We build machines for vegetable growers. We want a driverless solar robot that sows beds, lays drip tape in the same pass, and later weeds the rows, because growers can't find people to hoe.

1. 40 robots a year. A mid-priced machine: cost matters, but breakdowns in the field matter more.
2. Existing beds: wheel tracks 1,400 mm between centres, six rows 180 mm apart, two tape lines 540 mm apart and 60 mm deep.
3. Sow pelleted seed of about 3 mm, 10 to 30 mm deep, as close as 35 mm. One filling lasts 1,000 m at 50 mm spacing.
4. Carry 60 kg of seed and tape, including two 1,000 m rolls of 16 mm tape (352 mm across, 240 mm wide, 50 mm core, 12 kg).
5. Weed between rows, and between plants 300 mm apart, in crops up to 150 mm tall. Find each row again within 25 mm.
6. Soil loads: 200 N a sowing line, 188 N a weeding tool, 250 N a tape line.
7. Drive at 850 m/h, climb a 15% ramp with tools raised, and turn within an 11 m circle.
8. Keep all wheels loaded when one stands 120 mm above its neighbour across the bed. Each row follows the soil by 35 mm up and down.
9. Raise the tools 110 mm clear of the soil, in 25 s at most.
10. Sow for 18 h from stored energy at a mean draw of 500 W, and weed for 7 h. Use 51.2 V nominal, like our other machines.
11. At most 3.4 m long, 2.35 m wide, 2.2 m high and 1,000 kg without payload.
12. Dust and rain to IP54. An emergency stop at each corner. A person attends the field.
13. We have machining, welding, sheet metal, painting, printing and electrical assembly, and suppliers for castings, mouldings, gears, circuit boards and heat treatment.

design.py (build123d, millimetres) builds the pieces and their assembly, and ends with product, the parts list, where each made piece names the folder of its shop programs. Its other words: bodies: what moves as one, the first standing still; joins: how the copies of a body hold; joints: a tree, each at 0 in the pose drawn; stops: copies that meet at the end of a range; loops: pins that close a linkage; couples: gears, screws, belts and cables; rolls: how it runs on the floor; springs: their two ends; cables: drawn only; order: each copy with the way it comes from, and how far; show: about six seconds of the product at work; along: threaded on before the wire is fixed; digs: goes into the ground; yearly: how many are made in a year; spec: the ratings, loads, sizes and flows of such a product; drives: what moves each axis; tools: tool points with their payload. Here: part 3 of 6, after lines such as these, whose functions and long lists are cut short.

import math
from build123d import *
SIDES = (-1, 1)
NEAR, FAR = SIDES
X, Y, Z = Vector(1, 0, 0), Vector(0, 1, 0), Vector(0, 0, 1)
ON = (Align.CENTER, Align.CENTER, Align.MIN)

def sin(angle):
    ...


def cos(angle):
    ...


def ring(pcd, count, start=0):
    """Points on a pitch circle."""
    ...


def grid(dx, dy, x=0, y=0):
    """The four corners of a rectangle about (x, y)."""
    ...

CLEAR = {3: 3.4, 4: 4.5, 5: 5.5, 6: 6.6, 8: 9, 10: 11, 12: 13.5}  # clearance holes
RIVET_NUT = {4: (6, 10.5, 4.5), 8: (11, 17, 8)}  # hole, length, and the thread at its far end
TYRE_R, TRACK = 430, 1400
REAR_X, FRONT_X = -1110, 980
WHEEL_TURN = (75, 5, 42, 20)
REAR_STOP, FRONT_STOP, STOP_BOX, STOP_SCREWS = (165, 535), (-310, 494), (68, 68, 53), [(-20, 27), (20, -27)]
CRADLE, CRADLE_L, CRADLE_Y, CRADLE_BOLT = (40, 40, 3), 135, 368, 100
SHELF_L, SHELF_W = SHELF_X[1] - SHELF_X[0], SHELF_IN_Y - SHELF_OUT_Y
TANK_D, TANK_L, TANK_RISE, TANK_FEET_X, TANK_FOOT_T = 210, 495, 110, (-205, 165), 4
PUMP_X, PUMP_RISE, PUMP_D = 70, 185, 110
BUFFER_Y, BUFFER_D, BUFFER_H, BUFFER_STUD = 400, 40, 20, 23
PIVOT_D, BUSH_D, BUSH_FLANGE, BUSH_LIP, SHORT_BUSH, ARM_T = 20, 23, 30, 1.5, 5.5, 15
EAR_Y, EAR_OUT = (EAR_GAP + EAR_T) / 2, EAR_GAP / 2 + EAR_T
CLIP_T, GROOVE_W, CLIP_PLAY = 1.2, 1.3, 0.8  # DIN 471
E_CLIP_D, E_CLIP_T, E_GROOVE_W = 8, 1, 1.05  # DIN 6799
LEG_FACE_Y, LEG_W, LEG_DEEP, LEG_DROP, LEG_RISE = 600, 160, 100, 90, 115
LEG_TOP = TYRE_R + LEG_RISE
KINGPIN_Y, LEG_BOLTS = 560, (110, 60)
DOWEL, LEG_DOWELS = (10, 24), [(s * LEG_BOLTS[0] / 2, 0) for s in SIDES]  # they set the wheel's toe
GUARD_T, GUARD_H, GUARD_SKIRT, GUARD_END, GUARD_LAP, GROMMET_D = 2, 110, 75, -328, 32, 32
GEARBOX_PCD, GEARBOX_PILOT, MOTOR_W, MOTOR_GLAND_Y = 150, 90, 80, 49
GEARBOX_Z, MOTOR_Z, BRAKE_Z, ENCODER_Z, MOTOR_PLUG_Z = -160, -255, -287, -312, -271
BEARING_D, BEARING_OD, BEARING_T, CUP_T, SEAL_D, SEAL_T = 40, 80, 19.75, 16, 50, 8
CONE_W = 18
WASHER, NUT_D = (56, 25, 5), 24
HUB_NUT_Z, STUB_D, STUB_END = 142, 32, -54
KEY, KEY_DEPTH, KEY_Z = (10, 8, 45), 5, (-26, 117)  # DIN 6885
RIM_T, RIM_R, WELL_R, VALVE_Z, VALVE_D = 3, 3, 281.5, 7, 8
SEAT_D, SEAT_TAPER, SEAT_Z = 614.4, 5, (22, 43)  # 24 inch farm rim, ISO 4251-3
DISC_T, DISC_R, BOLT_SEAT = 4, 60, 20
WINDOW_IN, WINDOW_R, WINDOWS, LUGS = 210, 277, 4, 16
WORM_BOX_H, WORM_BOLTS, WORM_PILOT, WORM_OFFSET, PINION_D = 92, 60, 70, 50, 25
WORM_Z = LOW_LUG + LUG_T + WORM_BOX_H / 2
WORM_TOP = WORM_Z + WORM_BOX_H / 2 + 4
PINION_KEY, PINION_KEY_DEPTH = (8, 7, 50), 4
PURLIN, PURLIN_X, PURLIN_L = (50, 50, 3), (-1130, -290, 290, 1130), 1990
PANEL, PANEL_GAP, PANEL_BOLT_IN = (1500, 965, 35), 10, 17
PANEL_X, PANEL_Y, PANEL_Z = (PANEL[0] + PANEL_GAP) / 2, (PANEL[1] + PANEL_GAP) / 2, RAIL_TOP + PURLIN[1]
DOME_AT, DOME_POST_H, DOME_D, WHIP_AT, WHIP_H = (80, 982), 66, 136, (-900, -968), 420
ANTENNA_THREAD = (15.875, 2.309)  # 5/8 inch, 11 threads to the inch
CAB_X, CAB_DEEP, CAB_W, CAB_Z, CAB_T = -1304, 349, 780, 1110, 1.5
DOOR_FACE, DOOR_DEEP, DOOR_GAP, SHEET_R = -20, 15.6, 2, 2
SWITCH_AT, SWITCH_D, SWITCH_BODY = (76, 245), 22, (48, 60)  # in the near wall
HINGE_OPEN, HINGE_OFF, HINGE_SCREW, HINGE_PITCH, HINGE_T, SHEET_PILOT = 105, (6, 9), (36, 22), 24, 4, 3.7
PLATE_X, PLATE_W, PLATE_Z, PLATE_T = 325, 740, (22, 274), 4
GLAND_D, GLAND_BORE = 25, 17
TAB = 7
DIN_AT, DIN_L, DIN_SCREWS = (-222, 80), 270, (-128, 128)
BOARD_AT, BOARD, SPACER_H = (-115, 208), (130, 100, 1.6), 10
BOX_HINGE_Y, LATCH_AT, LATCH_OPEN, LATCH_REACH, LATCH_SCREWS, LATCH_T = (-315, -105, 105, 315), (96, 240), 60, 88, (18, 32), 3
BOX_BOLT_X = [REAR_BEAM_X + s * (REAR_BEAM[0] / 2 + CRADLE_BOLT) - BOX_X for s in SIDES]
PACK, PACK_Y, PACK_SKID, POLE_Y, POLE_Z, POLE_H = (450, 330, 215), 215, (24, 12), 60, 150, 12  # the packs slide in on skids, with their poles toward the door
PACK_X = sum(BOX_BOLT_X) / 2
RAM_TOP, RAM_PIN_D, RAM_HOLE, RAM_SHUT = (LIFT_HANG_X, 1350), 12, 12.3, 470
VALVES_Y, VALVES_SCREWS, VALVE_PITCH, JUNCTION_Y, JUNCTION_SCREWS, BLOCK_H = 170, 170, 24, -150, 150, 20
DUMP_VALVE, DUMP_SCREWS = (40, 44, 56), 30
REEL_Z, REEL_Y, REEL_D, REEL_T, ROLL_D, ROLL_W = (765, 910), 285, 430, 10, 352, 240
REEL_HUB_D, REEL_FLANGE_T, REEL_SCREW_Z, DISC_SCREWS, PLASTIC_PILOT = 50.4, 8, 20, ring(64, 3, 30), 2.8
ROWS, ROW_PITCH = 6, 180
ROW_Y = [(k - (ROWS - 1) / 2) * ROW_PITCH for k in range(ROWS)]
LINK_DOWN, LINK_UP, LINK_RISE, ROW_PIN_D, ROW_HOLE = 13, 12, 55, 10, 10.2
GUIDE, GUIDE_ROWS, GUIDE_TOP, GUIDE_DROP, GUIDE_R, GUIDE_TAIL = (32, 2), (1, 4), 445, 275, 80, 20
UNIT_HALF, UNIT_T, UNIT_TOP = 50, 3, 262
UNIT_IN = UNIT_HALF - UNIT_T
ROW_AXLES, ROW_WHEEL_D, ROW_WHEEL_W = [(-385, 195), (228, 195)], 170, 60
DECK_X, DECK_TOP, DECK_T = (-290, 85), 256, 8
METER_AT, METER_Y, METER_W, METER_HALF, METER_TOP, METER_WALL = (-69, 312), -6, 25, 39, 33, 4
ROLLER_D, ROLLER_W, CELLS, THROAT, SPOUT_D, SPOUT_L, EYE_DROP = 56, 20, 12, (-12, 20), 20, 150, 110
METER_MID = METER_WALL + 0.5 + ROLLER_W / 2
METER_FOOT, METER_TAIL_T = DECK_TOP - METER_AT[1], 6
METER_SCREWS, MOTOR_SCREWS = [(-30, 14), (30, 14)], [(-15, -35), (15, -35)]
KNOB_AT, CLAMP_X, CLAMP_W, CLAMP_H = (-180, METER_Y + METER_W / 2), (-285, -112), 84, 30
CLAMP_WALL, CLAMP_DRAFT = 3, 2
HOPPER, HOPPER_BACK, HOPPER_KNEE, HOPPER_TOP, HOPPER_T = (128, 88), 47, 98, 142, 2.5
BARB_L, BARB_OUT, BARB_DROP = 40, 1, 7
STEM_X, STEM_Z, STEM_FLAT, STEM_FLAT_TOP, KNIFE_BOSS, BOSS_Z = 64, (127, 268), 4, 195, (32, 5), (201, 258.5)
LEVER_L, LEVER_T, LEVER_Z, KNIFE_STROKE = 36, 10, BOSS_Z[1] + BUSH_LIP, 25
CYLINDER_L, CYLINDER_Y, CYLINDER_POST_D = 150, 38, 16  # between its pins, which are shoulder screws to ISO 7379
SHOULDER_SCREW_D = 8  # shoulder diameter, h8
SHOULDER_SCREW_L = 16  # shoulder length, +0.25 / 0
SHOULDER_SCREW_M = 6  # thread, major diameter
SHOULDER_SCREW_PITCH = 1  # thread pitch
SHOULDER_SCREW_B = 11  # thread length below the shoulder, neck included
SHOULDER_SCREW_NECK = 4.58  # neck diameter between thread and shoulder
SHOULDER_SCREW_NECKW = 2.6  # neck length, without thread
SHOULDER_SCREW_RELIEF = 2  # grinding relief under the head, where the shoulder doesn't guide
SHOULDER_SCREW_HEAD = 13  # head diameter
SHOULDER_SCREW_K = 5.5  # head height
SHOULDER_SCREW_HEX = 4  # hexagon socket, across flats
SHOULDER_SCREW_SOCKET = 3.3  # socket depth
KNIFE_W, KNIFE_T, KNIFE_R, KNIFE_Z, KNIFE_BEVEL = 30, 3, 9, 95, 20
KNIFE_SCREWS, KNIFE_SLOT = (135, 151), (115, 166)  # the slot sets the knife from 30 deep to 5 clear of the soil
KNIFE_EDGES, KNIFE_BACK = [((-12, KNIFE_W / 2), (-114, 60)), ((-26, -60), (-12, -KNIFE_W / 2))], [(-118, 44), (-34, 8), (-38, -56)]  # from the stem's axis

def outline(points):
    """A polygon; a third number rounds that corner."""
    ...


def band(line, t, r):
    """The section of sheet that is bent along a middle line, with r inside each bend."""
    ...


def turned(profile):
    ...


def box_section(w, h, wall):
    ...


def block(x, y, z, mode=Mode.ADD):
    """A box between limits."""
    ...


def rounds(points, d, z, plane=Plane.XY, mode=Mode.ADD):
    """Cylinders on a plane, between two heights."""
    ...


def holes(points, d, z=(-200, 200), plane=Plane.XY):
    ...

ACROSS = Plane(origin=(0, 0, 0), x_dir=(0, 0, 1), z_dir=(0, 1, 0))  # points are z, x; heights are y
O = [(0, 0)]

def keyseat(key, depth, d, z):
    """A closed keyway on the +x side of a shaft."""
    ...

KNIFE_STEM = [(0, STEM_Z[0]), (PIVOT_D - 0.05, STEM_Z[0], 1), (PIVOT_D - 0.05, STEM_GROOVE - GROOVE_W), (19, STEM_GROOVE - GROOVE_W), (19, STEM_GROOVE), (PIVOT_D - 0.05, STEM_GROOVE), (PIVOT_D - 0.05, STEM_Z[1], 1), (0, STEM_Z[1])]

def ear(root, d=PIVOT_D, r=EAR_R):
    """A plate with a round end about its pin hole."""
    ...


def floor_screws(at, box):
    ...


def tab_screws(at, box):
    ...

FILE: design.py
def knife_blank():
    """The knife before its edges are ground; the origin is on the stem's axis, under the blade."""
    t, (low, high) = KNIFE_T, (z - KNIFE_Z for z in KNIFE_SLOT)
    (root, tip), (heel, other_root) = KNIFE_EDGES
    with BuildPart() as p:
        extrude(Plane.XZ * band([(root[0], t / 2), (STEM_FLAT + t / 2, t / 2), (STEM_FLAT + t / 2, high + 8)], t, KNIFE_R), KNIFE_W / 2, both=True)
        extrude(outline([root, tip, *[(*corner, 4) for corner in KNIFE_BACK], heel, other_root]), t)
        with BuildSketch(Plane.YZ):
            with Locations((0, (low + high) / 2)):
                SlotCenterToCenter(high - low, CLEAR[6], rotation=90)
        extrude(amount=STEM_FLAT + t, mode=Mode.SUBTRACT)
    return p.part


def knife_bevels():
    """The ground stretches of the two leading edges, from clear of the shank to past the tips, with the metal on their left."""
    (root, tip), (heel, other_root) = ([Vector(*at) for at in edge] for edge in KNIFE_EDGES)
    long_way, short_way = (tip - root).normalized(), (other_root - heel).normalized()
    return [(root + 10 * long_way, tip + 10 * long_way), (heel - 10 * short_way, other_root - 6 * short_way)]


def make_hoe_knife():
    blank, rise = knife_blank(), KNIFE_T + 1
    with BuildPart() as p:
        add(blank)
        for start, end in knife_bevels():
            across = Plane(origin=start, x_dir=Z.cross(end - start), z_dir=end - start)
            extrude(across * outline([(0, 0), (rise * cos(KNIFE_BEVEL) / sin(KNIFE_BEVEL), rise), (0, rise)]), (end - start).length, mode=Mode.SUBTRACT)
    return p.part


def make_knife_stem():
    with BuildPart() as p:
        revolve(turned(KNIFE_STEM))
        block((STEM_FLAT, PIVOT_D), (-PIVOT_D, PIVOT_D), (STEM_Z[0], STEM_FLAT_TOP), Mode.SUBTRACT)
        holes([(0, z) for z in KNIFE_SCREWS], 6, plane=Plane.YZ)
    return p.part


def make_knife_lever():
    with BuildPart() as p:
        with BuildSketch():
            Circle(16)
            with Locations((LEVER_L, 0)):
                Circle(8)
            lean = math.degrees(math.asin(8 / LEVER_L))
            add(outline([(x + r * sin(lean), s * r * cos(lean)) for x, r, s in ((0, 16, 1), (0, 16, -1), (LEVER_L, 8, -1), (LEVER_L, 8, 1))]))
        extrude(amount=LEVER_T)
        holes(O, PIVOT_D)
        holes([(LEVER_L, 0)], SHOULDER_SCREW_M)
    return p.part


def make_knife_boss():
    with BuildPart() as p:
        rounds(O, KNIFE_BOSS[0], BOSS_Z)
        holes(O, BUSH_D, BOSS_Z)
    return p.part


def make_cylinder_post():
    with BuildPart() as p:
        rounds(O, CYLINDER_POST_D, (0, LEVER_Z + LEVER_T - DECK_TOP))
        holes(O, SHOULDER_SCREW_M)
    return p.part


# The seed meter: z across the row along the roller's axis, y up, x to the rear
UPRIGHT = Plane(origin=(0, 0, METER_MID), x_dir=(1, 0, 0), z_dir=(0, 1, 0))  # level planes through the roller's middle; heights are y


def make_meter_housing():
    knob = METER_AT[0] - KNOB_AT[0]
    with BuildPart() as p:
        extrude(outline([(-METER_HALF, METER_FOOT), (knob + 16, METER_FOOT), (knob + 16, METER_FOOT + METER_TAIL_T), (METER_HALF, METER_FOOT + METER_TAIL_T, 2), (METER_HALF, METER_TOP), (-METER_HALF, METER_TOP)]), METER_W)
        with BuildSketch():
            with Locations((0, -13)):
                Rectangle(2 * METER_HALF - 5, 74)
            Circle(ROLLER_D / 2 + 3, mode=Mode.SUBTRACT)
            Rectangle(SPOUT_D + 10, 2 * SPOUT_L, mode=Mode.SUBTRACT)
            with Locations((sum(THROAT) / 2 - 2.5, METER_TOP)):
                Rectangle(THROAT[1] - THROAT[0] + 10, METER_TOP, mode=Mode.SUBTRACT)
            with Locations(*METER_SCREWS, *MOTOR_SCREWS):
                Circle(7, mode=Mode.SUBTRACT)
        extrude(amount=METER_W - 2.5, mode=Mode.SUBTRACT)  # pockets, under the cover
        block((-18.6, 18.6), (METER_FOOT - DECK_T, METER_FOOT), (1, METER_W - 3))  # locates in the deck
        rounds(O, SPOUT_D, (-SPOUT_L, METER_FOOT), UPRIGHT)
        holes(O, ROLLER_D + 1, (METER_WALL, METER_W))
        holes(O, 13.4)
        block(THROAT, (0, METER_TOP), (METER_WALL, METER_W), Mode.SUBTRACT)
        block((THROAT[0] - 5, THROAT[0]), (0, METER_TOP), (METER_WALL, METER_W), Mode.SUBTRACT)  # the brush
        holes(O, SPOUT_D - 5, (-SPOUT_L, 0), UPRIGHT)
        holes([(-EYE_DROP, METER_MID)], 5, plane=Plane.YZ)  # the seed sensor's beam
        holes(METER_SCREWS, 3.9)
        holes(MOTOR_SCREWS, CLEAR[4])
        holes(MOTOR_SCREWS, 8, (20, METER_W))
        holes([(METER_W / 2, knob)], CLEAR[8], plane=ACROSS)
    return p.part


def make_seed_roller():
    with BuildPart() as p:
        rounds(O, ROLLER_D, (-ROLLER_W / 2, ROLLER_W / 2))
        chamfer(p.edges().filter_by(GeomType.CIRCLE), 0.5)
        with BuildSketch():
            Circle(4.1)
            with Locations((0, 7.1)):
                Rectangle(8, 8, mode=Mode.SUBTRACT)  # the shaft's flat
        extrude(amount=ROLLER_W, both=True, mode=Mode.SUBTRACT)
        with PolarLocations(ROLLER_D / 2, CELLS, 180 / CELLS):
            Cylinder(2.5, 6, rotation=(0, 90, 0), mode=Mode.SUBTRACT)  # seed cells
    return p.part


def make_meter_cover():
    low, high, deep, wall = UNIT_TOP + 0.5 - METER_AT[1], 26, UNIT_HALF + METER_Y, 2.5
    with BuildPart() as p:
        extrude(outline([(-METER_HALF, low), (METER_HALF, low), (METER_HALF, high, 20), (-METER_HALF, high, 20)]), -deep)
        fillet(p.faces().sort_by(Axis.Z)[0].edges().filter_by(lambda e: e.center().Y > low + 1), 2)
        half = METER_HALF - wall
        extrude(outline([(-half, low), (half, low), (half, high - wall, 20 - wall), (-half, high - wall, 20 - wall)]), wall - deep, mode=Mode.SUBTRACT)
        rounds(METER_SCREWS, 9, (1 - deep, 0))
        holes(METER_SCREWS, PLASTIC_PILOT, (-13, 0))
        holes([(low, -16)], 14, (-50, 0), Plane.YZ)  # motor cable
    return p.part


def make_hopper():
    t, throat = HOPPER_T, (THROAT[1] - THROAT[0], ROLLER_W)
    level = lambda y: UPRIGHT.offset(y)
    with BuildPart() as p:
        block((-METER_HALF, METER_HALF), (METER_TOP, METER_TOP + 3), (0, METER_W + 3))
        block((-METER_HALF, METER_HALF), (METER_FOOT + 10, METER_TOP), (METER_W, METER_W + 3))  # closes the roller's side
        for wall, mode in ((t, Mode.ADD), (0, Mode.SUBTRACT)):
            with BuildSketch(level(METER_TOP + 3)):
                with Locations((sum(THROAT) / 2, 0)):
                    RectangleRounded(throat[0] + 3.6 * wall, throat[1] + 2.4 * wall, 2 + wall)
            with BuildSketch(level(HOPPER_KNEE)):
                with Locations((HOPPER_BACK, 0)):
                    RectangleRounded(HOPPER[0] + 2 * (wall - t), HOPPER[1] + 2 * (wall - t), 6 + wall)
            loft(mode=mode)
            with BuildSketch(level(HOPPER_KNEE)):
                with Locations((HOPPER_BACK, 0)):
                    RectangleRounded(HOPPER[0] + 2 * (wall - t), HOPPER[1] + 2 * (wall - t), 6 + wall)
            extrude(amount=HOPPER_TOP - HOPPER_KNEE, mode=mode)
        with BuildSketch(level(METER_TOP)):
            with Locations((sum(THROAT) / 2, 0)):
                RectangleRounded(*throat, 2)
        extrude(amount=3, mode=Mode.SUBTRACT)
        barb = [(0, -1), (0, BARB_OUT), (0.5, BARB_OUT), (2.5, 0), (2.5, -1)]
        for s in SIDES:  # barbs for the lid; a squeeze on the long walls frees it
            extrude(Plane.YZ.offset(HOPPER_BACK) * outline([(HOPPER_TOP - BARB_DROP + y, METER_MID + s * (HOPPER[1] / 2 + z)) for y, z in barb]), BARB_L / 2, both=True)
        holes(METER_SCREWS, 3.9)
    return p.part


def make_hopper_lid():
    with BuildPart() as p:
        with BuildSketch():
            RectangleRounded(HOPPER[0] + 4.6, HOPPER[1] + 4.6, 10.8)
        extrude(amount=2.5)
        fillet(p.edges().group_by(Axis.Z)[-1], 1.5)
        with BuildSketch():
            RectangleRounded(HOPPER[0] + 4.6, HOPPER[1] + 4.6, 10.8)
            RectangleRounded(HOPPER[0] + 0.6, HOPPER[1] + 0.6, 8.8, mode=Mode.SUBTRACT)
        extrude(amount=-10)
        block((-BARB_L / 2 - 1, BARB_L / 2 + 1), (-HOPPER[1], HOPPER[1]), (-BARB_DROP - 0.3, 3 - BARB_DROP), Mode.SUBTRACT)  # windows for the barbs
    return p.part


def clamp_form(inset=0):
    """The clamp's outside, or its inside one wall further in."""
    with BuildPart() as p:
        with BuildSketch():
            with Locations((sum(CLAMP_X) / 2 - KNOB_AT[0], -KNOB_AT[1])):
                RectangleRounded(CLAMP_X[1] - CLAMP_X[0] - 2 * inset, CLAMP_W - 2 * inset, 14 - inset)
        extrude(amount=CLAMP_H - inset, taper=CLAMP_DRAFT)
        fillet(p.edges().group_by(Axis.Z)[-1], 8 - inset)
    return p.part


def make_meter_clamp():
    outside, inside, under = clamp_form(), clamp_form(CLAMP_WALL), CLAMP_H - CLAMP_WALL
    notch = [(-METER_W / 2 - 0.6, 0), (METER_W / 2 + 0.6, 0), (METER_W / 2 + 0.3, METER_TAIL_T), (-METER_W / 2 - 0.3, METER_TAIL_T)]
    with BuildPart() as p:
        add(outside)
        add(inside, mode=Mode.SUBTRACT)
        revolve(turned([(0, METER_TAIL_T), (14, METER_TAIL_T), (14.8, under), (0, under)]))  # presses on the meter's tail
        fillet(p.edges().filter_by(GeomType.CIRCLE).filter_by(lambda e: abs(e.radius - 7.4) < 0.01), 1)
        extrude(Plane.YZ * outline(notch), CLAMP_X[1] - KNOB_AT[0], mode=Mode.SUBTRACT)  # straddles the tail
        revolve(turned([(0, 0), (CLEAR[8] + 0.6, 0), (CLEAR[8], CLAMP_H), (0, CLAMP_H)]), mode=Mode.SUBTRACT)
    return p.part


# ================================================================ Standard parts
HEX_HEAD = {6: (10, 4), 8: (13, 5.3), 10: (16, 6.4), 12: (18, 7.5)}  # ISO 4017: across flats, height
CAP_HEAD = {3: (5.5, 2.5), 4: (7, 3), 5: (8.5, 4), 6: (10, 5), 8: (13, 6), 10: (16, 8), 12: (18, 10)}  # ISO 4762: diameter, key
LOCK_NUT = (36, 21.5, 28.7)  # ISO 7040 M24: across flats, hexagon, height
WELD_NUT = {6: (11, 5), 8: (14, 6.5), 10: (17, 8)}  # DIN 929


def hexagon(flats, z, mode=Mode.ADD):
    return extrude(Plane.XY.offset(z[0]) * outline(ring(flats / cos(30), 6)), z[1] - z[0], mode=mode)


def spanner_flats(flats, height):
    hexagon(flats, (0, height))
    revolve(turned([(0, 0), (1.16 * flats, 0, flats / 16), (1.16 * flats, height, flats / 16), (0, height)]), mode=Mode.INTERSECT)


def shank(d, length):
    return [(0, -length), (d, -length, 0.6), (d, 0)]


def make_bolt(d, length):
    with BuildPart() as p:
        spanner_flats(*HEX_HEAD[d])
        revolve(turned([*shank(d, length), (0, 0)]))
    return p.part


def make_wheel_bolt():
    """z = 0 is where its cone meets the disc's face."""
    cone = lambda z: (BOLT_SEAT + 2 * z * sin(30) / cos(30), z)
    with BuildPart() as p:
        revolve(turned([(0, -20), (14, -20, 0.8), (14, -3), cone(-3), cone(3), (cone(3)[0], 5), (0, 5)]))
        hexagon(19, (5, 16))
    return p.part


def make_cap_screw(d, length):
    head, key = CAP_HEAD[d]
    with BuildPart() as p:
        revolve(turned([*shank(d, length), (head, 0), (head, d, d / 10), (0, d)]))
        hexagon(key, (0.45 * d, d), Mode.SUBTRACT)
    return p.part


def make_button_screw(length):
    with BuildPart() as p:
        revolve(turned([*shank(6, length), (10.5, 0), (10.5, 0.5), (9.5, 1.3), (7.5, 2.5), (4.8, 3.3), (0, 3.3)]))
        hexagon(4, (1.2, 3.3), Mode.SUBTRACT)
    return p.part


def make_shoulder_screw_screw():
    down = (Align.CENTER, Align.CENTER, Align.MAX)
    with BuildPart() as screw:
        with Locations((0, 0, SHOULDER_SCREW_L + SHOULDER_SCREW_K)):
            Cylinder(SHOULDER_SCREW_HEAD / 2, SHOULDER_SCREW_K, align=down)
        chamfer(screw.edges().group_by(Axis.Z)[-1], 0.04 * SHOULDER_SCREW_HEAD)
        with BuildSketch(Plane.XY.offset(SHOULDER_SCREW_L + SHOULDER_SCREW_K)):
            RegularPolygon(SHOULDER_SCREW_HEX / 2, 6, major_radius=False)
        extrude(amount=-SHOULDER_SCREW_SOCKET, mode=Mode.SUBTRACT)
        with Locations((0, 0, SHOULDER_SCREW_L)):
            Cylinder(0.47 * SHOULDER_SCREW_D, SHOULDER_SCREW_RELIEF, align=down)
        with Locations((0, 0, SHOULDER_SCREW_L - SHOULDER_SCREW_RELIEF)):
            Cylinder(SHOULDER_SCREW_D / 2, SHOULDER_SCREW_L - SHOULDER_SCREW_RELIEF, align=down)  # the ground shoulder
        chamfer(screw.edges().group_by(Axis.Z)[0], 0.03 * SHOULDER_SCREW_D)
        Cylinder(SHOULDER_SCREW_NECK / 2, SHOULDER_SCREW_NECKW, align=down)
        with Locations((0, 0, -SHOULDER_SCREW_NECKW)):
            Cylinder(SHOULDER_SCREW_M / 2, SHOULDER_SCREW_B - SHOULDER_SCREW_NECKW, align=down)  # the thread, at its major diameter
        chamfer(screw.edges().group_by(Axis.Z)[0], 0.6 * SHOULDER_SCREW_PITCH)
    return screw.part


def make_tapping_screw(d, length):
    head, high = 1.89 * d, 0.83 * d
    with BuildPart() as p:
        revolve(turned([(0, -length), (d / 5, -length), (d, 0.8 * d - length), (d, 0), (head, 0), (head, high, d / 3), (0, high)]))
        for angle in (0, 90):
            with Locations(Pos(0, 0, high) * Rot(0, 0, angle)):
                Box(d, d / 5, high, mode=Mode.SUBTRACT)
    return p.part


def make_wing_screw():
    with BuildPart() as p:
        revolve(turned([*shank(6, 25), (13, 0), (11, 8), (0, 8)]))
        extrude(Plane.XZ * outline([(-5, 2), (5, 2), (17.5, 9, 4), (14.5, 18.5, 4), (3, 8), (-3, 8), (-14.5, 18.5, 4), (-17.5, 9, 4)]), 1.5, both=True)
    return p.part


def make_shaft_nut():
    flats, high, top = LOCK_NUT
    with BuildPart() as p:
        spanner_flats(flats, high)
        revolve(turned([(0, high), (0.94 * flats, high), (0.8 * flats, top), (0, top)]))
        holes(O, NUT_D)
    return p.part


def make_weld_nut(d):
    with BuildPart() as p:
        spanner_flats(*WELD_NUT[d])
        holes(O, d)
    return p.part


def make_rivet_nut(d):
    hole, length, threaded = RIVET_NUT[d]
    with BuildPart() as p:
        revolve(turned([(d + 0.7, 0), (hole, 0), (hole, length, 0.5), (d, length), (d, length - threaded), (d + 0.7, length - threaded)]))
    return p.part


def make_weld_stud(d, length):
    with BuildPart() as p:
        revolve(turned([(0, 0), (d + 1, 0), (d + 1, 1, 0.25), (d, 1), (d, length, 0.6), (0, length)]))
    return p.part


def make_standoff():
    with BuildPart() as p:
        hexagon(5.5, (0, SPACER_H))
        revolve(turned([*shank(3, 6), (0, 0)]))
        holes(O, 3, (SPACER_H - 6, SPACER_H))
    return p.part


def make_circlip(groove, lug, back, thick=CLIP_T):
    r = groove / 2
    with BuildPart() as p:
        with BuildSketch():
            with Locations((0, 0.2 * back)):
                Circle(r + 0.8 * back)
            with Locations((0, -0.6 * r)):
                Rectangle(3.6 + 2 * lug, r + lug, align=(Align.CENTER, Align.MAX))
            Circle(r + lug, mode=Mode.INTERSECT)
            Circle(r, mode=Mode.SUBTRACT)
            Rectangle(3.6, r + 2 * lug, align=(Align.CENTER, Align.MAX), mode=Mode.SUBTRACT)
            with Locations(*[(s * (1.8 + lug / 2), -r - 1.4) for s in SIDES]):
                Circle(1, mode=Mode.SUBTRACT)
        extrude(amount=thick)
    return p.part


def make_e_clip():
    with BuildPart() as p:
        rounds(O, 16, (0, E_CLIP_T))
        holes(O, E_CLIP_D)
        extrude(outline([(0, -3.3), (4, -3.3), (9, -5.5), (9, 5.5), (4, 3.3), (0, 3.3)]), E_CLIP_T, mode=Mode.SUBTRACT)
    return p.part


def make_key(key):
    with BuildPart() as p:
        extrude(keyseat(key, 0, 0, 0), key[1])
    return p.part


def make_dowel():
    with BuildPart() as p:
        revolve(turned([(0, 0), (DOWEL[0], 0, 0.6), (DOWEL[0], DOWEL[1], 0.6), (0, DOWEL[1])]))
    return p.part


def make_bush(length, bore=PIVOT_D, outside=BUSH_D, flange=BUSH_FLANGE, lip=BUSH_LIP):
    with BuildPart() as p:
        revolve(turned([(bore, -length), (outside, -length, lip / 3), (outside, 0), (flange, 0), (flange, lip, 0.3), (bore, lip, 0.3)]))
    return p.part


def make_bearing_cup():
    with BuildPart() as p:
        revolve(turned([(64.7, 0), (BEARING_OD, 0, 1), (BEARING_OD, CUP_T), (72.6, CUP_T)]))
    return p.part


def make_bearing_cone():
    with BuildPart() as p:
        revolve(turned([(BEARING_D, BEARING_T - CONE_W), (50.5, BEARING_T - CONE_W), (50.5, 2.8), (66, 2.8), (72, 15), (68, 17.6), (58.5, 17.6), (58.5, BEARING_T), (BEARING_D, BEARING_T, 1)]))
    return p.part


def make_shaft_seal():
    with BuildPart() as p:
        revolve(turned([(SEAL_D, 0.3), (54, 0), (BEARING_OD, 0, 0.8), (BEARING_OD, SEAL_T, 0.8), (72, SEAL_T), (72, 2.4), (55, 2.4), (56, 7), (53.5, 7.6), (SEAL_D, 5.8), (53, 2.2), (SEAL_D, 0.8)]))
    return p.part


def make_magnet():
    with BuildPart() as p:
        rounds(O, 10, (0, 3))
    return p.part


def make_buffer():
    with BuildPart() as p:
        revolve(turned([*shank(8, BUFFER_STUD), (BUFFER_D, 0), (BUFFER_D, BUFFER_H, 1), (0, BUFFER_H)]))
    return p.part


def make_tube_plug(section):
    w, h, wall = section
    with BuildPart() as p:
        with BuildSketch():
            RectangleRounded(w, h, 2 * wall)
        extrude(amount=4)
        fillet(p.faces().sort_by(Axis.Z)[-1].edges(), 1.5)
        extrude(box_section(w - 2 * wall, h - 2 * wall, wall / 2), -13)
    return p.part


def make_guide_bush():
    """As sold, 0.8 smaller than the tube that it is stretched over."""
    d, bore = GUIDE[0] - 0.8, GUIDE[0] - 2 * GUIDE[1] - 1
    with BuildPart() as p:
        revolve(turned([(d, -14, 0.5), (d + 5, -14), (d + 5, 3, 1), (bore, 3, 1.5), (bore, 0), (d, 0)]))
    return p.part


def make_grommet():
    """Slit on one side, so that it goes round a lead that has its plug on."""
    bore, rim = 12, GROMMET_D + 7
    with BuildPart() as p:
        revolve(turned([(bore, 2, 0.4), (rim, 2, 0.8), (rim, 0), (GROMMET_D, 0), (GROMMET_D, -GUARD_T), (rim, -GUARD_T), (rim, -GUARD_T - 2, 0.8), (bore, -GUARD_T - 2, 0.4)]))
        block((0, rim), (-0.2, 0.2), (-5, 5), Mode.SUBTRACT)
    return p.part


def make_gland():
    with BuildPart() as p:
        spanner_flats(30, 7)
        revolve(turned([*shank(GLAND_D, 9), (26, 7), (26, 11), (32, 11, 1), (32, 22), (23, 30), (0, 30)]))
        holes(O, GLAND_BORE)
    return p.part


def make_gland_nut():
    with BuildPart() as p:
        spanner_flats(32, 6)
        holes(O, GLAND_D)
    return p.part


def make_star_knob():
    with BuildPart() as p:
        with BuildSketch(Plane.XY.offset(13)) as star:
            Circle(20)
            with PolarLocations(22.4, 7):
                Circle(6, mode=Mode.SUBTRACT)
            fillet(star.vertices(), 2.4)
        extrude(amount=13)
        revolve(turned([(0, 0), (40, 0), (40, 21), (28, 24.5), (14, 26), (0, 26)]), mode=Mode.INTERSECT)
        revolve(turned([*shank(8, 40), (14, 0), (14, 13), (0, 13)]))
    return p.part


def make_brake_screw():
    with BuildPart() as p:
        with BuildLine(Plane.YZ):
            FilletPolyline((0, 0), (0, 52), (48, 52), radius=12)
        with BuildSketch():
            Circle(4)
        sweep()
        rounds([(52, 0)], 13, (16, 56), ACROSS)
    return p.part


# ================================================================ Bought units: wheels and drives
def make_tyre():
    """A farm tyre on the 24 inch bead seat."""
    seat, bead = SEAT_D / 2 - 0.7, SEAT_Z[1] - RIM_T / 2
    outer = [(seat - 1, 27), (seat, bead - 4), (seat + 4, bead), (328, bead), (338, 50), (350, 55), (364, 57), (378, 55), (390, 49), (399, 37), (404, 18)]
    inner = [(seat - 2, 28), (322, 28), (350, 44), (378, 44), (391, 22)]
    shoulder = [(350, 0), (362, 53), (378, 60), (409, 60), (TYRE_R + 3, 16)]
    whole = lambda half: Plane.XZ * outline(half + [(r, -z) for r, z in half[::-1] if z])
    with BuildPart() as lug:
        extrude(Plane.YZ.offset(340) * outline([(-12, -7), (13, -7), (54, 30), (87, 63), (57, 63), (30, 34)]), 100)
        extrude(whole(shoulder), 100, both=True, mode=Mode.INTERSECT)
        rounds(O, 2 * TYRE_R, (-70, 70), mode=Mode.INTERSECT)
    with BuildPart() as p:
        revolve(whole(outer))
        with PolarLocations(0, LUGS):
            add(lug.part)
        with PolarLocations(0, LUGS, 180 / LUGS):
            add(lug.part.mirror(Plane.XY))
        revolve(whole(inner), mode=Mode.SUBTRACT)
    return p.part


def make_tyre_valve():
    with BuildPart() as p:
        revolve(turned([(0, -RIM_T - 3), (10.4, -RIM_T - 3, 1), (10.4, -RIM_T), (VALVE_D, -RIM_T), (VALVE_D, 0.1), (10, 0.1), (7, 14), (7, 20), (9, 20), (9, 30, 1), (0, 30)]))
    return p.part


def square(size, r, z, plane=Plane.XY):
    return extrude(plane.offset(z[0]) * outline([(*p, r) for p in ring(size / cos(45), 4, 45)]), z[1] - z[0])


def make_wheel_gearbox():
    with BuildPart() as p:
        square(130, 12, (0, -28))
        revolve(turned([(0, 5), (GEARBOX_PILOT - 0.05, 5, 0.5), (GEARBOX_PILOT - 0.05, 0), (128, 0), (128, -95, 3), (100, -95), (100, GEARBOX_Z, 2), (0, GEARBOX_Z)]))
        revolve(turned([(0, 5), (50.2, 5), (50.2, -52), (112, -52), (112, -82), (15, -82), (15, GEARBOX_Z), (0, GEARBOX_Z)]), mode=Mode.SUBTRACT)
        holes(ring(GEARBOX_PCD, 4, 45), 12, (-28, 0))
    return p.part


def make_wheel_gearbox_output():
    with BuildPart() as p:
        revolve(turned([(STUB_D, 5, 0.5), (50, 5), (50, -52.2), (108, -52.2), (108, -81.8), (14.6, -81.8), (14.6, -60), (0, -60), (0, STUB_END - 2), (STUB_D, STUB_END - 2)]))
        block((0, STUB_D / 2 + 3.3), (-KEY[0] / 2, KEY[0] / 2), (STUB_END - 2, 5), Mode.SUBTRACT)
    return p.part


def make_wheel_motor():
    with BuildPart() as p:
        square(MOTOR_W, 12, (GEARBOX_Z, MOTOR_Z))
        holes(O, 45, (GEARBOX_Z - 14, MOTOR_Z + 14))
        holes(O, 14.1, (GEARBOX_Z, MOTOR_Z))
    return p.part


def make_wheel_rotor():
    with BuildPart() as p:
        rounds(O, 14, (-60.5, BRAKE_Z - 10))
        rounds(O, 44, (GEARBOX_Z - 14.2, MOTOR_Z + 14.2))
    return p.part


def make_wheel_brake():
    with BuildPart() as p:
        square(MOTOR_W - 2, 14, (MOTOR_Z, BRAKE_Z))
        rounds([(MOTOR_PLUG_Z, 0)], 20, (0, MOTOR_GLAND_Y), ACROSS)  # gland of the lead, whose plug lies outside the guard
        rounds([(MOTOR_PLUG_Z, 0)], 8, (10 - GUARD_SKIRT, 0), ACROSS)  # hand release, reached from below
        rounds([(MOTOR_PLUG_Z, 0)], 16, (-GUARD_SKIRT, 18 - GUARD_SKIRT), ACROSS)
        holes(O, 14.1, (MOTOR_Z, BRAKE_Z))
    return p.part


def make_wheel_encoder():
    with BuildPart() as p:
        revolve(turned([(0, ENCODER_Z), (72, ENCODER_Z, 3), (72, BRAKE_Z), (15, BRAKE_Z), (15, BRAKE_Z - 11), (0, BRAKE_Z - 11)]))
    return p.part


WORM = [(0, WORM_OFFSET)]  # the worm's axis, across the output's
WORM_Y = (-70, -170, -195)  # flange, motor, encoder


def make_worm_gearbox():
    half = WORM_BOX_H / 2
    with BuildPart() as p:
        extrude(outline([(-52, -56, 14), (84, -56, 14), (84, 56, 14), (-52, 56, 14)]), half, both=True)
        rounds(O, WORM_PILOT, (-half - 4, half + 4))
        rounds(WORM, 80, (WORM_Y[0], -50), ACROSS)
        holes(O, 40.2)
        holes(O, 82, (-10.2, 10.2))
        holes(WORM, 19.2, (WORM_Y[0], 40), ACROSS)
        for s in SIDES:
            holes(grid(WORM_BOLTS, WORM_BOLTS), 8, (s * half, s * (half - 16)))
    return p.part


def make_worm_wheel():
    half = WORM_TOP - WORM_Z
    with BuildPart() as p:
        rounds(O, 40, (-half, half))
        rounds(O, 80, (-10, 10))
        holes(O, PINION_D)
        block((0, PINION_D / 2 + 3.3), (-PINION_KEY[0] / 2, PINION_KEY[0] / 2), (-half, half), Mode.SUBTRACT)
    return p.part


def make_steering_motor():
    with BuildPart() as p:
        square(60, 9, WORM_Y[:2], ACROSS.shift_origin((WORM_OFFSET, 0, 0)))
        holes(WORM, 35, (WORM_Y[0] - 12, WORM_Y[1] + 12), ACROSS)
        holes(WORM, 19.2, WORM_Y[:2], ACROSS)
    return p.part


def make_steering_rotor():
    with BuildPart() as p:
        rounds(WORM, 19, (WORM_Y[1] + 1, 39), ACROSS)
        rounds(WORM, 34, (WORM_Y[0] - 12.2, WORM_Y[1] + 12.2), ACROSS)
    return p.part


def make_steering_encoder():
    with BuildPart() as p:
        rounds(WORM, 56, WORM_Y[1:], ACROSS)
    return p.part


def make_angle_sensor():
    with BuildPart() as p:
        rounds(O, 36, (-11, 0))
    return p.part


def make_actuator_motor():
    """From the rear pin, which lies along y."""
    with BuildPart() as p:
        with BuildSketch(Plane.XY.offset(22)):
            with Locations((-28, 0)):
                SlotCenterToCenter(56, 68)
        extrude(amount=58)
        revolve(Pos(-56, 0) * turned([(0, 80), (64, 80), (64, 218, 4), (0, 218)]), Axis((-56, 0, 0), Z))
        rounds(O, 28, (-9, 9), ACROSS)
        block((-14, 14), (-9, 9), (0, 22))
        holes(O, RAM_HOLE, plane=ACROSS)
        with Locations((-44, 0)):
            hexagon(6, (22, 32), Mode.SUBTRACT)  # socket for a hand crank
    return p.part

def make_actuator_tube():
    end = RAM_SHUT - 35
    with BuildPart() as p:
        revolve(turned([(32.2, 80), (40, 80), (40, end - 20), (44, end - 20), (44, end, 2), (25.1, end), (25.1, end - 30), (32.2, end - 30)]))
    return p.part


def make_actuator_rod():
    """From the lower pin."""
    tail = 80 - RAM_SHUT
    with BuildPart() as p:
        revolve(turned([(0, tail), (32, tail), (32, tail + 25), (25, tail + 25), (25, -34), (0, -34)]))
        rounds(O, 28, (-EAR_OUT, EAR_OUT), ACROSS)
        block((-14, 14), (-EAR_OUT, EAR_OUT), (-34, 0))
        block((-20, 20), (-ARM_T / 2 - 0.25, ARM_T / 2 + 0.25), (-24, 20), Mode.SUBTRACT)
        holes(O, RAM_HOLE, plane=ACROSS)
    return p.part


def make_row_wheel():
    r, half, hub = ROW_WHEEL_D - 20, ROW_WHEEL_W / 2 - 1, UNIT_IN - 0.5
    side = [(ROW_PIN_D + 0.2, hub), (22, hub), (30, 6), (r - 12, 6), (r - 10, half), (r, half)]
    with BuildPart() as p:
        revolve(turned(side + [(d, -z) for d, z in side[::-1]]))
    return p.part


def make_row_tyre():
    half = ROW_WHEEL_W / 2
    with BuildPart() as p:
        revolve(turned([(ROW_WHEEL_D - 20, -half), (ROW_WHEEL_D, -half, 3), (ROW_WHEEL_D, half, 3), (ROW_WHEEL_D - 20, half)]))
    return p.part


SEED_MOTOR_HOLES = [(x, s * 15) for x in (-35, 13) for s in SIDES]


def make_seed_gear_motor():
    with BuildPart() as p:
        extrude(outline([(-40, -20, 2), (18, -20, 4), (18, 20, 4), (-40, 20, 2)]), -33)
        rounds([(0, -16.5)], 31.5, (-92, -40), Plane.YZ)
        rounds(O, 13, (0, 1))
        holes(O, 8.1, (-28, 1))
        holes(SEED_MOTOR_HOLES, 4, (-6, 0))
    return p.part


def make_seed_motor_shaft():
    with BuildPart() as p:
        rounds(O, 8, (-27.9, 15))
        block((3, 5), (-4, 4), (3, 15), Mode.SUBTRACT)
    return p.part


def make_seed_brush():
    with BuildPart() as p:
        block((THROAT[0] - 5, THROAT[0]), (25.4, METER_TOP), (METER_WALL, METER_W))
    return p.part


def make_seed_sensor():
    with BuildPart() as p:
        block((-17, 17), (-EYE_DROP - 7, -EYE_DROP + 7), (1.5, METER_MID + 6))
        holes(O, SPOUT_D, (-SPOUT_L, 0), UPRIGHT)
    return p.part


CYLINDER_CAPS, CYLINDER_PORT_Z, EYE_HALF = ((11, 27), (80, 96)), 24, SHOULDER_SCREW_L / 2 - 0.1  # ISO 6432, 20 x 25


def make_knife_cylinder():
    """Along x from its rear pin."""
    (back, piston), (gland, front) = CYLINDER_CAPS
    with BuildPart() as p:
        extrude(ear([(0, -10), (back, -10), (back, 10), (0, 10)], SHOULDER_SCREW_D, 10), EYE_HALF, both=True)
        rounds(O, 21.3, (piston, gland), Plane.YZ)
        for cap in CYLINDER_CAPS:
            rounds(O, 27, cap, Plane.YZ)
        rounds(O, 22, (front, front + 20), Plane.YZ)
        rounds([(sum(cap) / 2, 0) for cap in CYLINDER_CAPS], 11, (0, CYLINDER_PORT_Z))  # push-in fittings
        holes(O, 20, (piston, gland), Plane.YZ)
        holes(O, 8.2, (gland, CYLINDER_L), Plane.YZ)
    return p.part


def make_knife_rods():
    """Piston, rod and rod eye."""
    (_, start), (end, _) = CYLINDER_CAPS
    with BuildPart() as p:
        rounds(O, 19.8, (start, end - KNIFE_STROKE), Plane.YZ)
        rounds(O, 8, (start, CYLINDER_L), Plane.YZ)
        rounds(O, 13, (CYLINDER_L - 28, CYLINDER_L), Plane.YZ)
        rounds([(CYLINDER_L, 0)], 18, (-EYE_HALF, EYE_HALF))
        holes([(CYLINDER_L, 0)], SHOULDER_SCREW_D)
    return p.part


def make_tape_roll():
    with BuildPart() as p:
        revolve(turned([(REEL_HUB_D - 0.08, -ROLL_W / 2), (ROLL_D, -ROLL_W / 2, 3), (ROLL_D, ROLL_W / 2, 3), (REEL_HUB_D - 0.08, ROLL_W / 2)]))
    return p.part


# ================================================================ Bought units: air. The set's origin is the middle of its tank.
TANK_BOLTS = [(x, s * SHELF_W / 2) for x in TANK_FEET_X for s in SIDES]
TANK_DECK, PUMP_FEET, AIR_PORT, G_QUARTER = TANK_D / 2 + 14, [(PUMP_X + s * 80, 0) for s in SIDES], [(-130, 0)], (13.157, 1.337)  # pipe thread G1/4


def make_air_tank():
    r, half = TANK_D / 2, TANK_L / 2
    capsule = lambda t: outline([(t - half, 0), (t - half, 30, 70 - t), (45 - half, r - t, 48 - t), (half - 45, r - t, 48 - t), (half - t, 30, 70 - t), (half - t, 0)])
    with BuildPart() as p:
        revolve(capsule(0), Axis.X)
        for x in TANK_FEET_X:
            block((x - 20, x + 20), (-SHELF_W / 2 - 12, SHELF_W / 2 + 12), (-TANK_RISE, TANK_FOOT_T - TANK_RISE))
            extrude(Plane.YZ.offset(x) * outline([(-98, 2 - TANK_RISE), (98, 2 - TANK_RISE), (84, -55), (-84, -55)]), 20, both=True)
        rounds(TANK_BOLTS, 16, (-TANK_RISE, 11 - TANK_RISE))
        for x, _ in PUMP_FEET:
            block((x - 15, x + 15), (-55, 55), (80, TANK_DECK))  # the pump's brackets
        rounds(AIR_PORT, 24, (r - 5, TANK_DECK))
        revolve(capsule(2.5), Axis.X, mode=Mode.SUBTRACT)
        holes(TANK_BOLTS, 8, (-TANK_RISE, 11 - TANK_RISE))
        holes(PUMP_FEET, 8, (TANK_DECK - 12, TANK_DECK))
        holes(AIR_PORT, G_QUARTER[0], (r - 5, TANK_DECK))
    return p.part


def make_pump_motor():
    with BuildPart() as p:
        rounds([(0, PUMP_RISE)], PUMP_D - 8, (PUMP_X - 40, PUMP_X + 40), Plane.YZ)
        rounds([(0, PUMP_RISE)], 80, (PUMP_X - 48, PUMP_X + 48), Plane.YZ)
    return p.part


def make_pump_heads():
    """Two crankcases with finned cylinders, and the pipe between them."""
    with BuildPart() as p:
        for s, (x, _) in zip(SIDES, PUMP_FEET):
            rounds([(0, PUMP_RISE)], PUMP_D, (x - 40, x + 40), Plane.YZ)
            block((x - 15, x + 15), (-45, 45), (TANK_DECK, PUMP_RISE - 30))
            rounds([(x, 0)], 64, (PUMP_RISE, PUMP_RISE + 98))
            for z in range(58, 100, 12):
                block((x - 38, x + 38), (-42, 42), (PUMP_RISE + z, PUMP_RISE + z + 6))
            holes([(y, PUMP_RISE + z) for y, z in ring(70, 6)], 16, (x + s * 32, x + s * 40), Plane.YZ)
        rounds([(0, PUMP_RISE + 84)], 14, (PUMP_X - 60, PUMP_X + 60), Plane.YZ)
        holes([(0, PUMP_RISE)], 80, (PUMP_X - 48, PUMP_X + 48), Plane.YZ)
        rounds(PUMP_FEET, 8, (TANK_DECK - 10, TANK_DECK))
    return p.part


def make_pressure_switch():
    with BuildPart() as p:
        rounds(AIR_PORT, G_QUARTER[0], (TANK_DECK - 10, TANK_DECK))
        block((-142, -118), (-12, 12), (TANK_DECK, TANK_DECK + 45))
        block((-170, -90), (-28, 28), (TANK_DECK + 45, TANK_DECK + 110))
        fillet(p.edges().filter_by(Axis.Z).filter_by(lambda e: e.length > 60), 8)
        holes([(0, TANK_DECK + 22)], G_QUARTER[0], (-142, -130), Plane.YZ)
    return p.part


def make_regulator():
    z = TANK_DECK + 22
    with BuildPart() as p:
        rounds([(0, z)], G_QUARTER[0], (-190, -132), Plane.YZ)
        rounds([(-205, 0)], 36, (z - 22, z + 45))
        rounds([(z, -205)], 42, (-44, -22), ACROSS)  # gauge
        rounds([(z, -205)], 12, (-22, 0), ACROSS)
    return p.part


def make_valve_block():
    with BuildPart() as p:
        block((-20, 20), (-VALVES_SCREWS / 2 - 8, VALVES_SCREWS / 2 + 8), (0, BLOCK_H))
        for y in ROW_Y:
            block((-45, 45), (y * VALVE_PITCH / ROW_PITCH - 9, y * VALVE_PITCH / ROW_PITCH + 9), (BLOCK_H, BLOCK_H + 28))
        holes([(0, s * VALVES_SCREWS / 2) for s in SIDES], CLEAR[4])
    return p.part


def make_dump_valve():
    """Flanged on the end of the valve block."""
    with BuildPart() as p:
        Box(*DUMP_VALVE, align=ON)
        rounds([(0, 18)], 18, (-DUMP_VALVE[0] / 2 - 32, 0), Plane.YZ)  # silencer
        holes([(0, s * DUMP_SCREWS / 2) for s in SIDES], CLEAR[4])
        holes([(0, s * DUMP_SCREWS / 2) for s in SIDES], 8, (BLOCK_H, DUMP_VALVE[2]))
    return p.part


def make_junction_box():
    with BuildPart() as p:
        block((-32, 32), (12 - JUNCTION_SCREWS / 2, JUNCTION_SCREWS / 2 - 12), (0, 48))
        fillet(p.edges().filter_by(Axis.Z), 6)
        block((-10, 10), (-JUNCTION_SCREWS / 2 - 8, JUNCTION_SCREWS / 2 + 8), (0, BLOCK_H))
        holes([(0, s * JUNCTION_SCREWS / 2) for s in SIDES], CLEAR[4])
    return p.part


# ================================================================ Bought units: electrics
MODULE_BOLTS = [(x - PANEL_X, s * (PANEL[1] / 2 - PANEL_BOLT_IN)) for x in PURLIN_X if x > 0 for s in SIDES]
CELL_EDGE, CELL_GAP, GLASS_Z = 20, 22, PANEL[2] - 1.5


def make_solar_module():
    length, width, high = PANEL
    with BuildPart() as p:
        Box(*PANEL, align=ON)
        block((10 - length / 2, length / 2 - 10), (10 - width / 2, width / 2 - 10), (GLASS_Z, high), Mode.SUBTRACT)
        block((30 - length / 2, length / 2 - 30), (30 - width / 2, width / 2 - 30), (0, high - 6), Mode.SUBTRACT)
        block((-50, 50), (-40, 40), (10, high - 6))  # junction box
        holes(MODULE_BOLTS, 8, (0, 20))
    return p.part


def make_cell_field():
    with BuildPart() as p:
        block((CELL_GAP / 2, PANEL[0] / 2 - CELL_EDGE), (CELL_EDGE - PANEL[1] / 2, PANEL[1] / 2 - CELL_EDGE), (GLASS_Z, PANEL[2] - 0.5))
    return p.part


def make_satellite_antenna():
    r = DOME_D / 2
    with BuildPart() as p:
        with BuildSketch(Plane.XZ):
            with BuildLine():
                Polyline((0, 50), (0, 0), (16, 0), (20, 14), (r, 22), (r, 28))
                ThreePointArc((r, 28), (r / 2, 44.8), (0, 50))
            make_face()
        revolve()
        holes(O, ANTENNA_THREAD[0], (0, 19))
    return p.part


def make_whip_antenna():
    with BuildPart() as p:
        revolve(turned([(0, 0), (84, 0), (84, 8), (60, 18), (26, 24), (24, 70), (10, 78), (10, 130), (4, 134), (4, WHIP_H - 30), (9, WHIP_H - 28), (9, WHIP_H, 1), (0, WHIP_H)]))
        holes(O, 72.2, (0, 7))
    return p.part


def make_whip_magnet():
    with BuildPart() as p:
        rounds(O, 72, (0, 7))
        holes(O, 32)
    return p.part


def make_stop_box():
    wells = grid(*[2 * abs(v) for v in STOP_SCREWS[0]])
    with BuildPart() as p:
        square(STOP_BOX[0], 5, (0, STOP_BOX[2]))
        rounds(O, 29.5, (0, STOP_BOX[2] + 11))
        holes(O, 20.2, (20, 70))
        holes(O, 26, (20, 30))
        holes(wells, CLEAR[4])
        holes(wells, 8.5, (4, 70))
    return p.part


def make_stop_button():
    top = STOP_BOX[2] + 39
    with BuildPart() as p:
        revolve(turned([(0, 25), (25.6, 25), (25.6, 30), (20, 30), (20, top - 19), (40, top - 12), (40, top - 5), (26, top - 1), (0, top)]))
    return p.part


def make_plate_unit(box, ribs=0):
    """A unit with a tab at each end, standing on z = 0."""
    w, h, deep = box
    with BuildPart() as p:
        Box(w, h, deep, align=ON)
        Box(min(w, 40), h + 4 * TAB, 2, align=ON)
        block((-w / 4, w / 4), (-h / 3, h / 3), (deep, deep + 8))  # plugs
        for k in range(ribs):
            block((w / 2 - 10, w / 2), (-h / 2, h / 2), (10 + 12 * k, 16 + 12 * k), Mode.SUBTRACT)
        holes(tab_screws((0, 0), box), CLEAR[4])
    return p.part


def make_floor_unit(box):
    """A unit that is screwed down from below."""
    with BuildPart() as p:
        Box(*box, align=ON)
        fillet(p.edges().filter_by(Axis.Z), 5)
        holes(floor_screws((0, 0), box), 4, (0, 9))
    return p.part


def make_din_rail():
    with BuildPart() as p:
        extrude(Plane.YZ * band([(-17.5, 7), (-13, 7), (-13, 0.5), (13, 0.5), (13, 7), (17.5, 7)], 1, 0.5), DIN_L / 2, both=True)  # EN 60715, 35 x 7.5
        holes([(x, 0) for x in DIN_SCREWS], CLEAR[4])
    return p.part


def make_rail_unit(width, height, deep):
    with BuildPart() as p:
        extrude(Plane.YZ * outline([(-height / 2, 3), (height / 2, 3), (height / 2, 0.6 * deep), (height / 4, deep), (-height / 4, deep), (-height / 2, 0.6 * deep)]), width / 2, both=True)
        block((-width, width), (-17.5, 17.5), (0, 7.5), Mode.SUBTRACT)
    return p.part


def make_solar_switch():
    """z = 0 is the outside of the wall."""
    with BuildPart() as p:
        square(SWITCH_BODY[0], 4, (-CAB_T - SWITCH_BODY[1], -CAB_T))
        rounds(O, SWITCH_D, (-CAB_T, 8))
        holes(O, 8.1, (-20, 8))
    return p.part


def make_solar_switch_nut():
    with BuildPart() as p:
        hexagon(28, (0, 4))
        holes(O, SWITCH_D)
    return p.part


def make_solar_switch_knob():
    with BuildPart() as p:
        revolve(turned([(0, -20), (8, -20), (8, 8.1), (34, 8.1), (34, 14, 2), (0, 14)]))
        extrude(Plane.XY.offset(14) * outline([(-5, -17, 3), (5, -17, 3), (5, 17, 3), (-5, 17, 3)]), 12)
    return p.part


PACK_BOLTS = [(x - PACK_X, s * (CRADLE_Y - PACK_Y)) for x in BOX_BOLT_X for s in SIDES]
PLUS_POLE, MINUS_POLE = ((s * POLE_Y, POLE_Z) for s in SIDES)


def make_battery_pack():
    with BuildPart() as p:
        with Locations((0, 0, PACK_SKID[1])):
            Box(*PACK, align=ON)
        fillet(p.edges().filter_by(Axis.Z), 8)
        with Locations(*[(0, s * (CRADLE_Y - PACK_Y)) for s in SIDES]):
            Box(PACK[0] - 16, *PACK_SKID, align=ON)
        rounds([PLUS_POLE, MINUS_POLE], 22, (-PACK[0] / 2 - POLE_H, 0), Plane.YZ)
        holes(PACK_BOLTS, 10, (0, PACK_SKID[1] + 2))
    return p.part


# ================================================================ Bought units: door fittings
KNUCKLE_D, HINGE_W = 11, 44


def make_hinge_fixed_leaf():
    """z is the pin; x runs along the box's wall and y across the door."""
    wall = HINGE_OFF[1]
    with BuildPart() as p:
        extrude(outline([(0, 0), (8, wall - HINGE_T), (HINGE_SCREW[0] + 9, wall - HINGE_T), (HINGE_SCREW[0] + 9, wall), (8.5, wall), (3, 3)]), HINGE_W / 2, both=True)
        rounds(O, KNUCKLE_D, (-HINGE_W / 2, HINGE_W / 2))
        extrude(Rot(0, 0, HINGE_OPEN) * outline([(-2, 0), (HINGE_OFF[0] - HINGE_T, 0), (HINGE_OFF[0] - HINGE_T, 11), (-2, 11)]), HINGE_W / 2, both=True)  # stop
        holes(O, KNUCKLE_D + 0.4, (-8, 8))
        rounds(O, 5, (-8, 8))
        holes([(s * HINGE_PITCH / 2, HINGE_SCREW[0]) for s in SIDES], 5.2, plane=ACROSS)
    return p.part


def make_hinge_moving_leaf():
    face = HINGE_OFF[0]
    with BuildPart() as p:
        extrude(outline([(face - HINGE_T, 2), (face - HINGE_T + 1, 4.5), (face, 8.5), (face, HINGE_SCREW[1] + 9), (face - HINGE_T, HINGE_SCREW[1] + 9)]), HINGE_W / 2, both=True)
        holes(O, KNUCKLE_D + 0.4, (7.9, HINGE_W))
        holes(O, KNUCKLE_D + 0.4, (-7.9, -HINGE_W))
        rounds(O, KNUCKLE_D, (-7.9, 7.9))
        holes(O, 5)
        holes([(HINGE_SCREW[1], s * HINGE_PITCH / 2) for s in SIDES], 5.2, plane=Plane.YZ)
    return p.part


def make_lock_barrel():
    with BuildPart() as p:
        rounds(O, 19, (DOOR_FACE, 0))
        block((-10, 10), (-8, 8), (DOOR_FACE, 0), Mode.INTERSECT)
        revolve(turned([(0, 0), (23, 0), (23, 2.5, 1), (0, 2.5)]))
        holes(O, 13.1)
    return p.part


def make_lock_plug():
    root = DOOR_FACE - 0.2
    with BuildPart() as p:
        rounds(O, 13, (root, 2.5))
        block((-1.2, 1.2), (-3.9, 3.9), (-14, 2.5), Mode.SUBTRACT)
        extrude(Plane.XY.offset(root) * outline([(-8, -8, 7), (35, -8, 3), (35, 8, 3), (-8, 8, 7)]), -4.5)
        for s in SIDES:  # ramps that draw the door in
            extrude(Plane.YZ.offset(12) * outline([(s * 1.5, root), (s * 8, root), (s * 8, root - 3.8)]), 25, mode=Mode.SUBTRACT)
        hexagon(8, (root - 8, root - 4.5))
    return p.part


def make_lock_nut_ring():
    with BuildPart() as p:
        hexagon(22, (-CAB_T - 3, -CAB_T))
        holes(O, 19)
    return p.part


HOOK_Z, HOOK_W, HOOK_FINGER = (4.5, 7.5), 14, 22


def make_latch_base():
    with BuildPart() as p:
        extrude(outline([(-41, -13, 6), (18, -13, 6), (18, 24, 6), (-12, 24, 6), (-41, 11, 6)]), LATCH_T)
        revolve(turned([(0, LATCH_T), (14, LATCH_T), (14, HOOK_Z[0]), (6, HOOK_Z[0]), (6, HOOK_Z[1]), (20, HOOK_Z[1]), (20, 16, 3), (0, 16)]))
        with Locations(Rot(0, 0, LATCH_OPEN) * Pos(16, HOOK_W / 2 + 2)):
            Cylinder(2, HOOK_Z[1], align=ON)  # stop
        holes([(-x, 0) for x in LATCH_SCREWS], 5.2)
    return p.part


def make_latch_hook():
    half = HOOK_W / 2
    with BuildPart() as p:
        extrude(Plane.XY.offset(HOOK_Z[0]) * outline([(-half, -half, 6), (LATCH_REACH + 11, -half), (LATCH_REACH + 11, half, 5), (-half, half, 6)]), HOOK_Z[1] - HOOK_Z[0])
        block((LATCH_REACH, LATCH_REACH + 11), (-HOOK_FINGER, 0), HOOK_Z)
        holes(O, 6)
        holes([(LATCH_REACH, 0)], 5.1)
        extrude(outline([(LATCH_REACH - 2.55, 0), (LATCH_REACH - 6, -HOOK_FINGER), (LATCH_REACH + 7, -HOOK_FINGER), (LATCH_REACH + 2.55, 0)]), 10, mode=Mode.SUBTRACT)  # the finger's ramp draws the door in
    return p.part


# ================================================================ Where every copy stands
def frame(origin, x_dir, z_dir):
    return Plane(origin=origin, x_dir=x_dir, z_dir=z_dir).location


def facing(x, y, z, side=NEAR):
    """z looks to one side of the robot, y is up."""
    return frame((x, y, z), -side * X, side * Y)


def along(x, y, z, way=1):
    """z looks forward or back, y is up."""
    return frame((x, y, z), way * Y, way * X)


def up(z):
    return Pos(0, 0, z)


def down(z):
    return Pos(0, 0, z) * Rot(180, 0, 0)


def turn(angle):
    return Rot(0, 0, angle)


def on(frames, *places):
    return [f * place for f in frames for place in places]


def spots(points, level):
    return [Pos(*p, 0) * level for p in points]


def clip(grip, thick):
    """A clip in its pin's groove."""
    return up(-grip - CLIP_PLAY - thick - 0.02)


def outboard(side, z):
    """On the kingpin, with y outboard."""
    return Pos(FRONT_X, side * KINGPIN_Y, LEG_TOP) * (up(z) if side == FAR else down(z))


def on_plate(at):
    return along(CAB_X + PLATE_X, at[0], CAB_Z + at[1], -1)


CORNERS = [(x, s) for x in (REAR_X, FRONT_X) for s in SIDES]
LEGS = [facing(x, s * LEG_FACE_Y, TYRE_R, s) for x, s in CORNERS]
WHEELS = [leg * turn(a) for leg, a in zip(LEGS, WHEEL_TURN)]
LEG_TOPS = [Pos(x, s * KINGPIN_Y, LEG_TOP) for x, s in CORNERS]
KINGPINS = LEG_TOPS[2:]
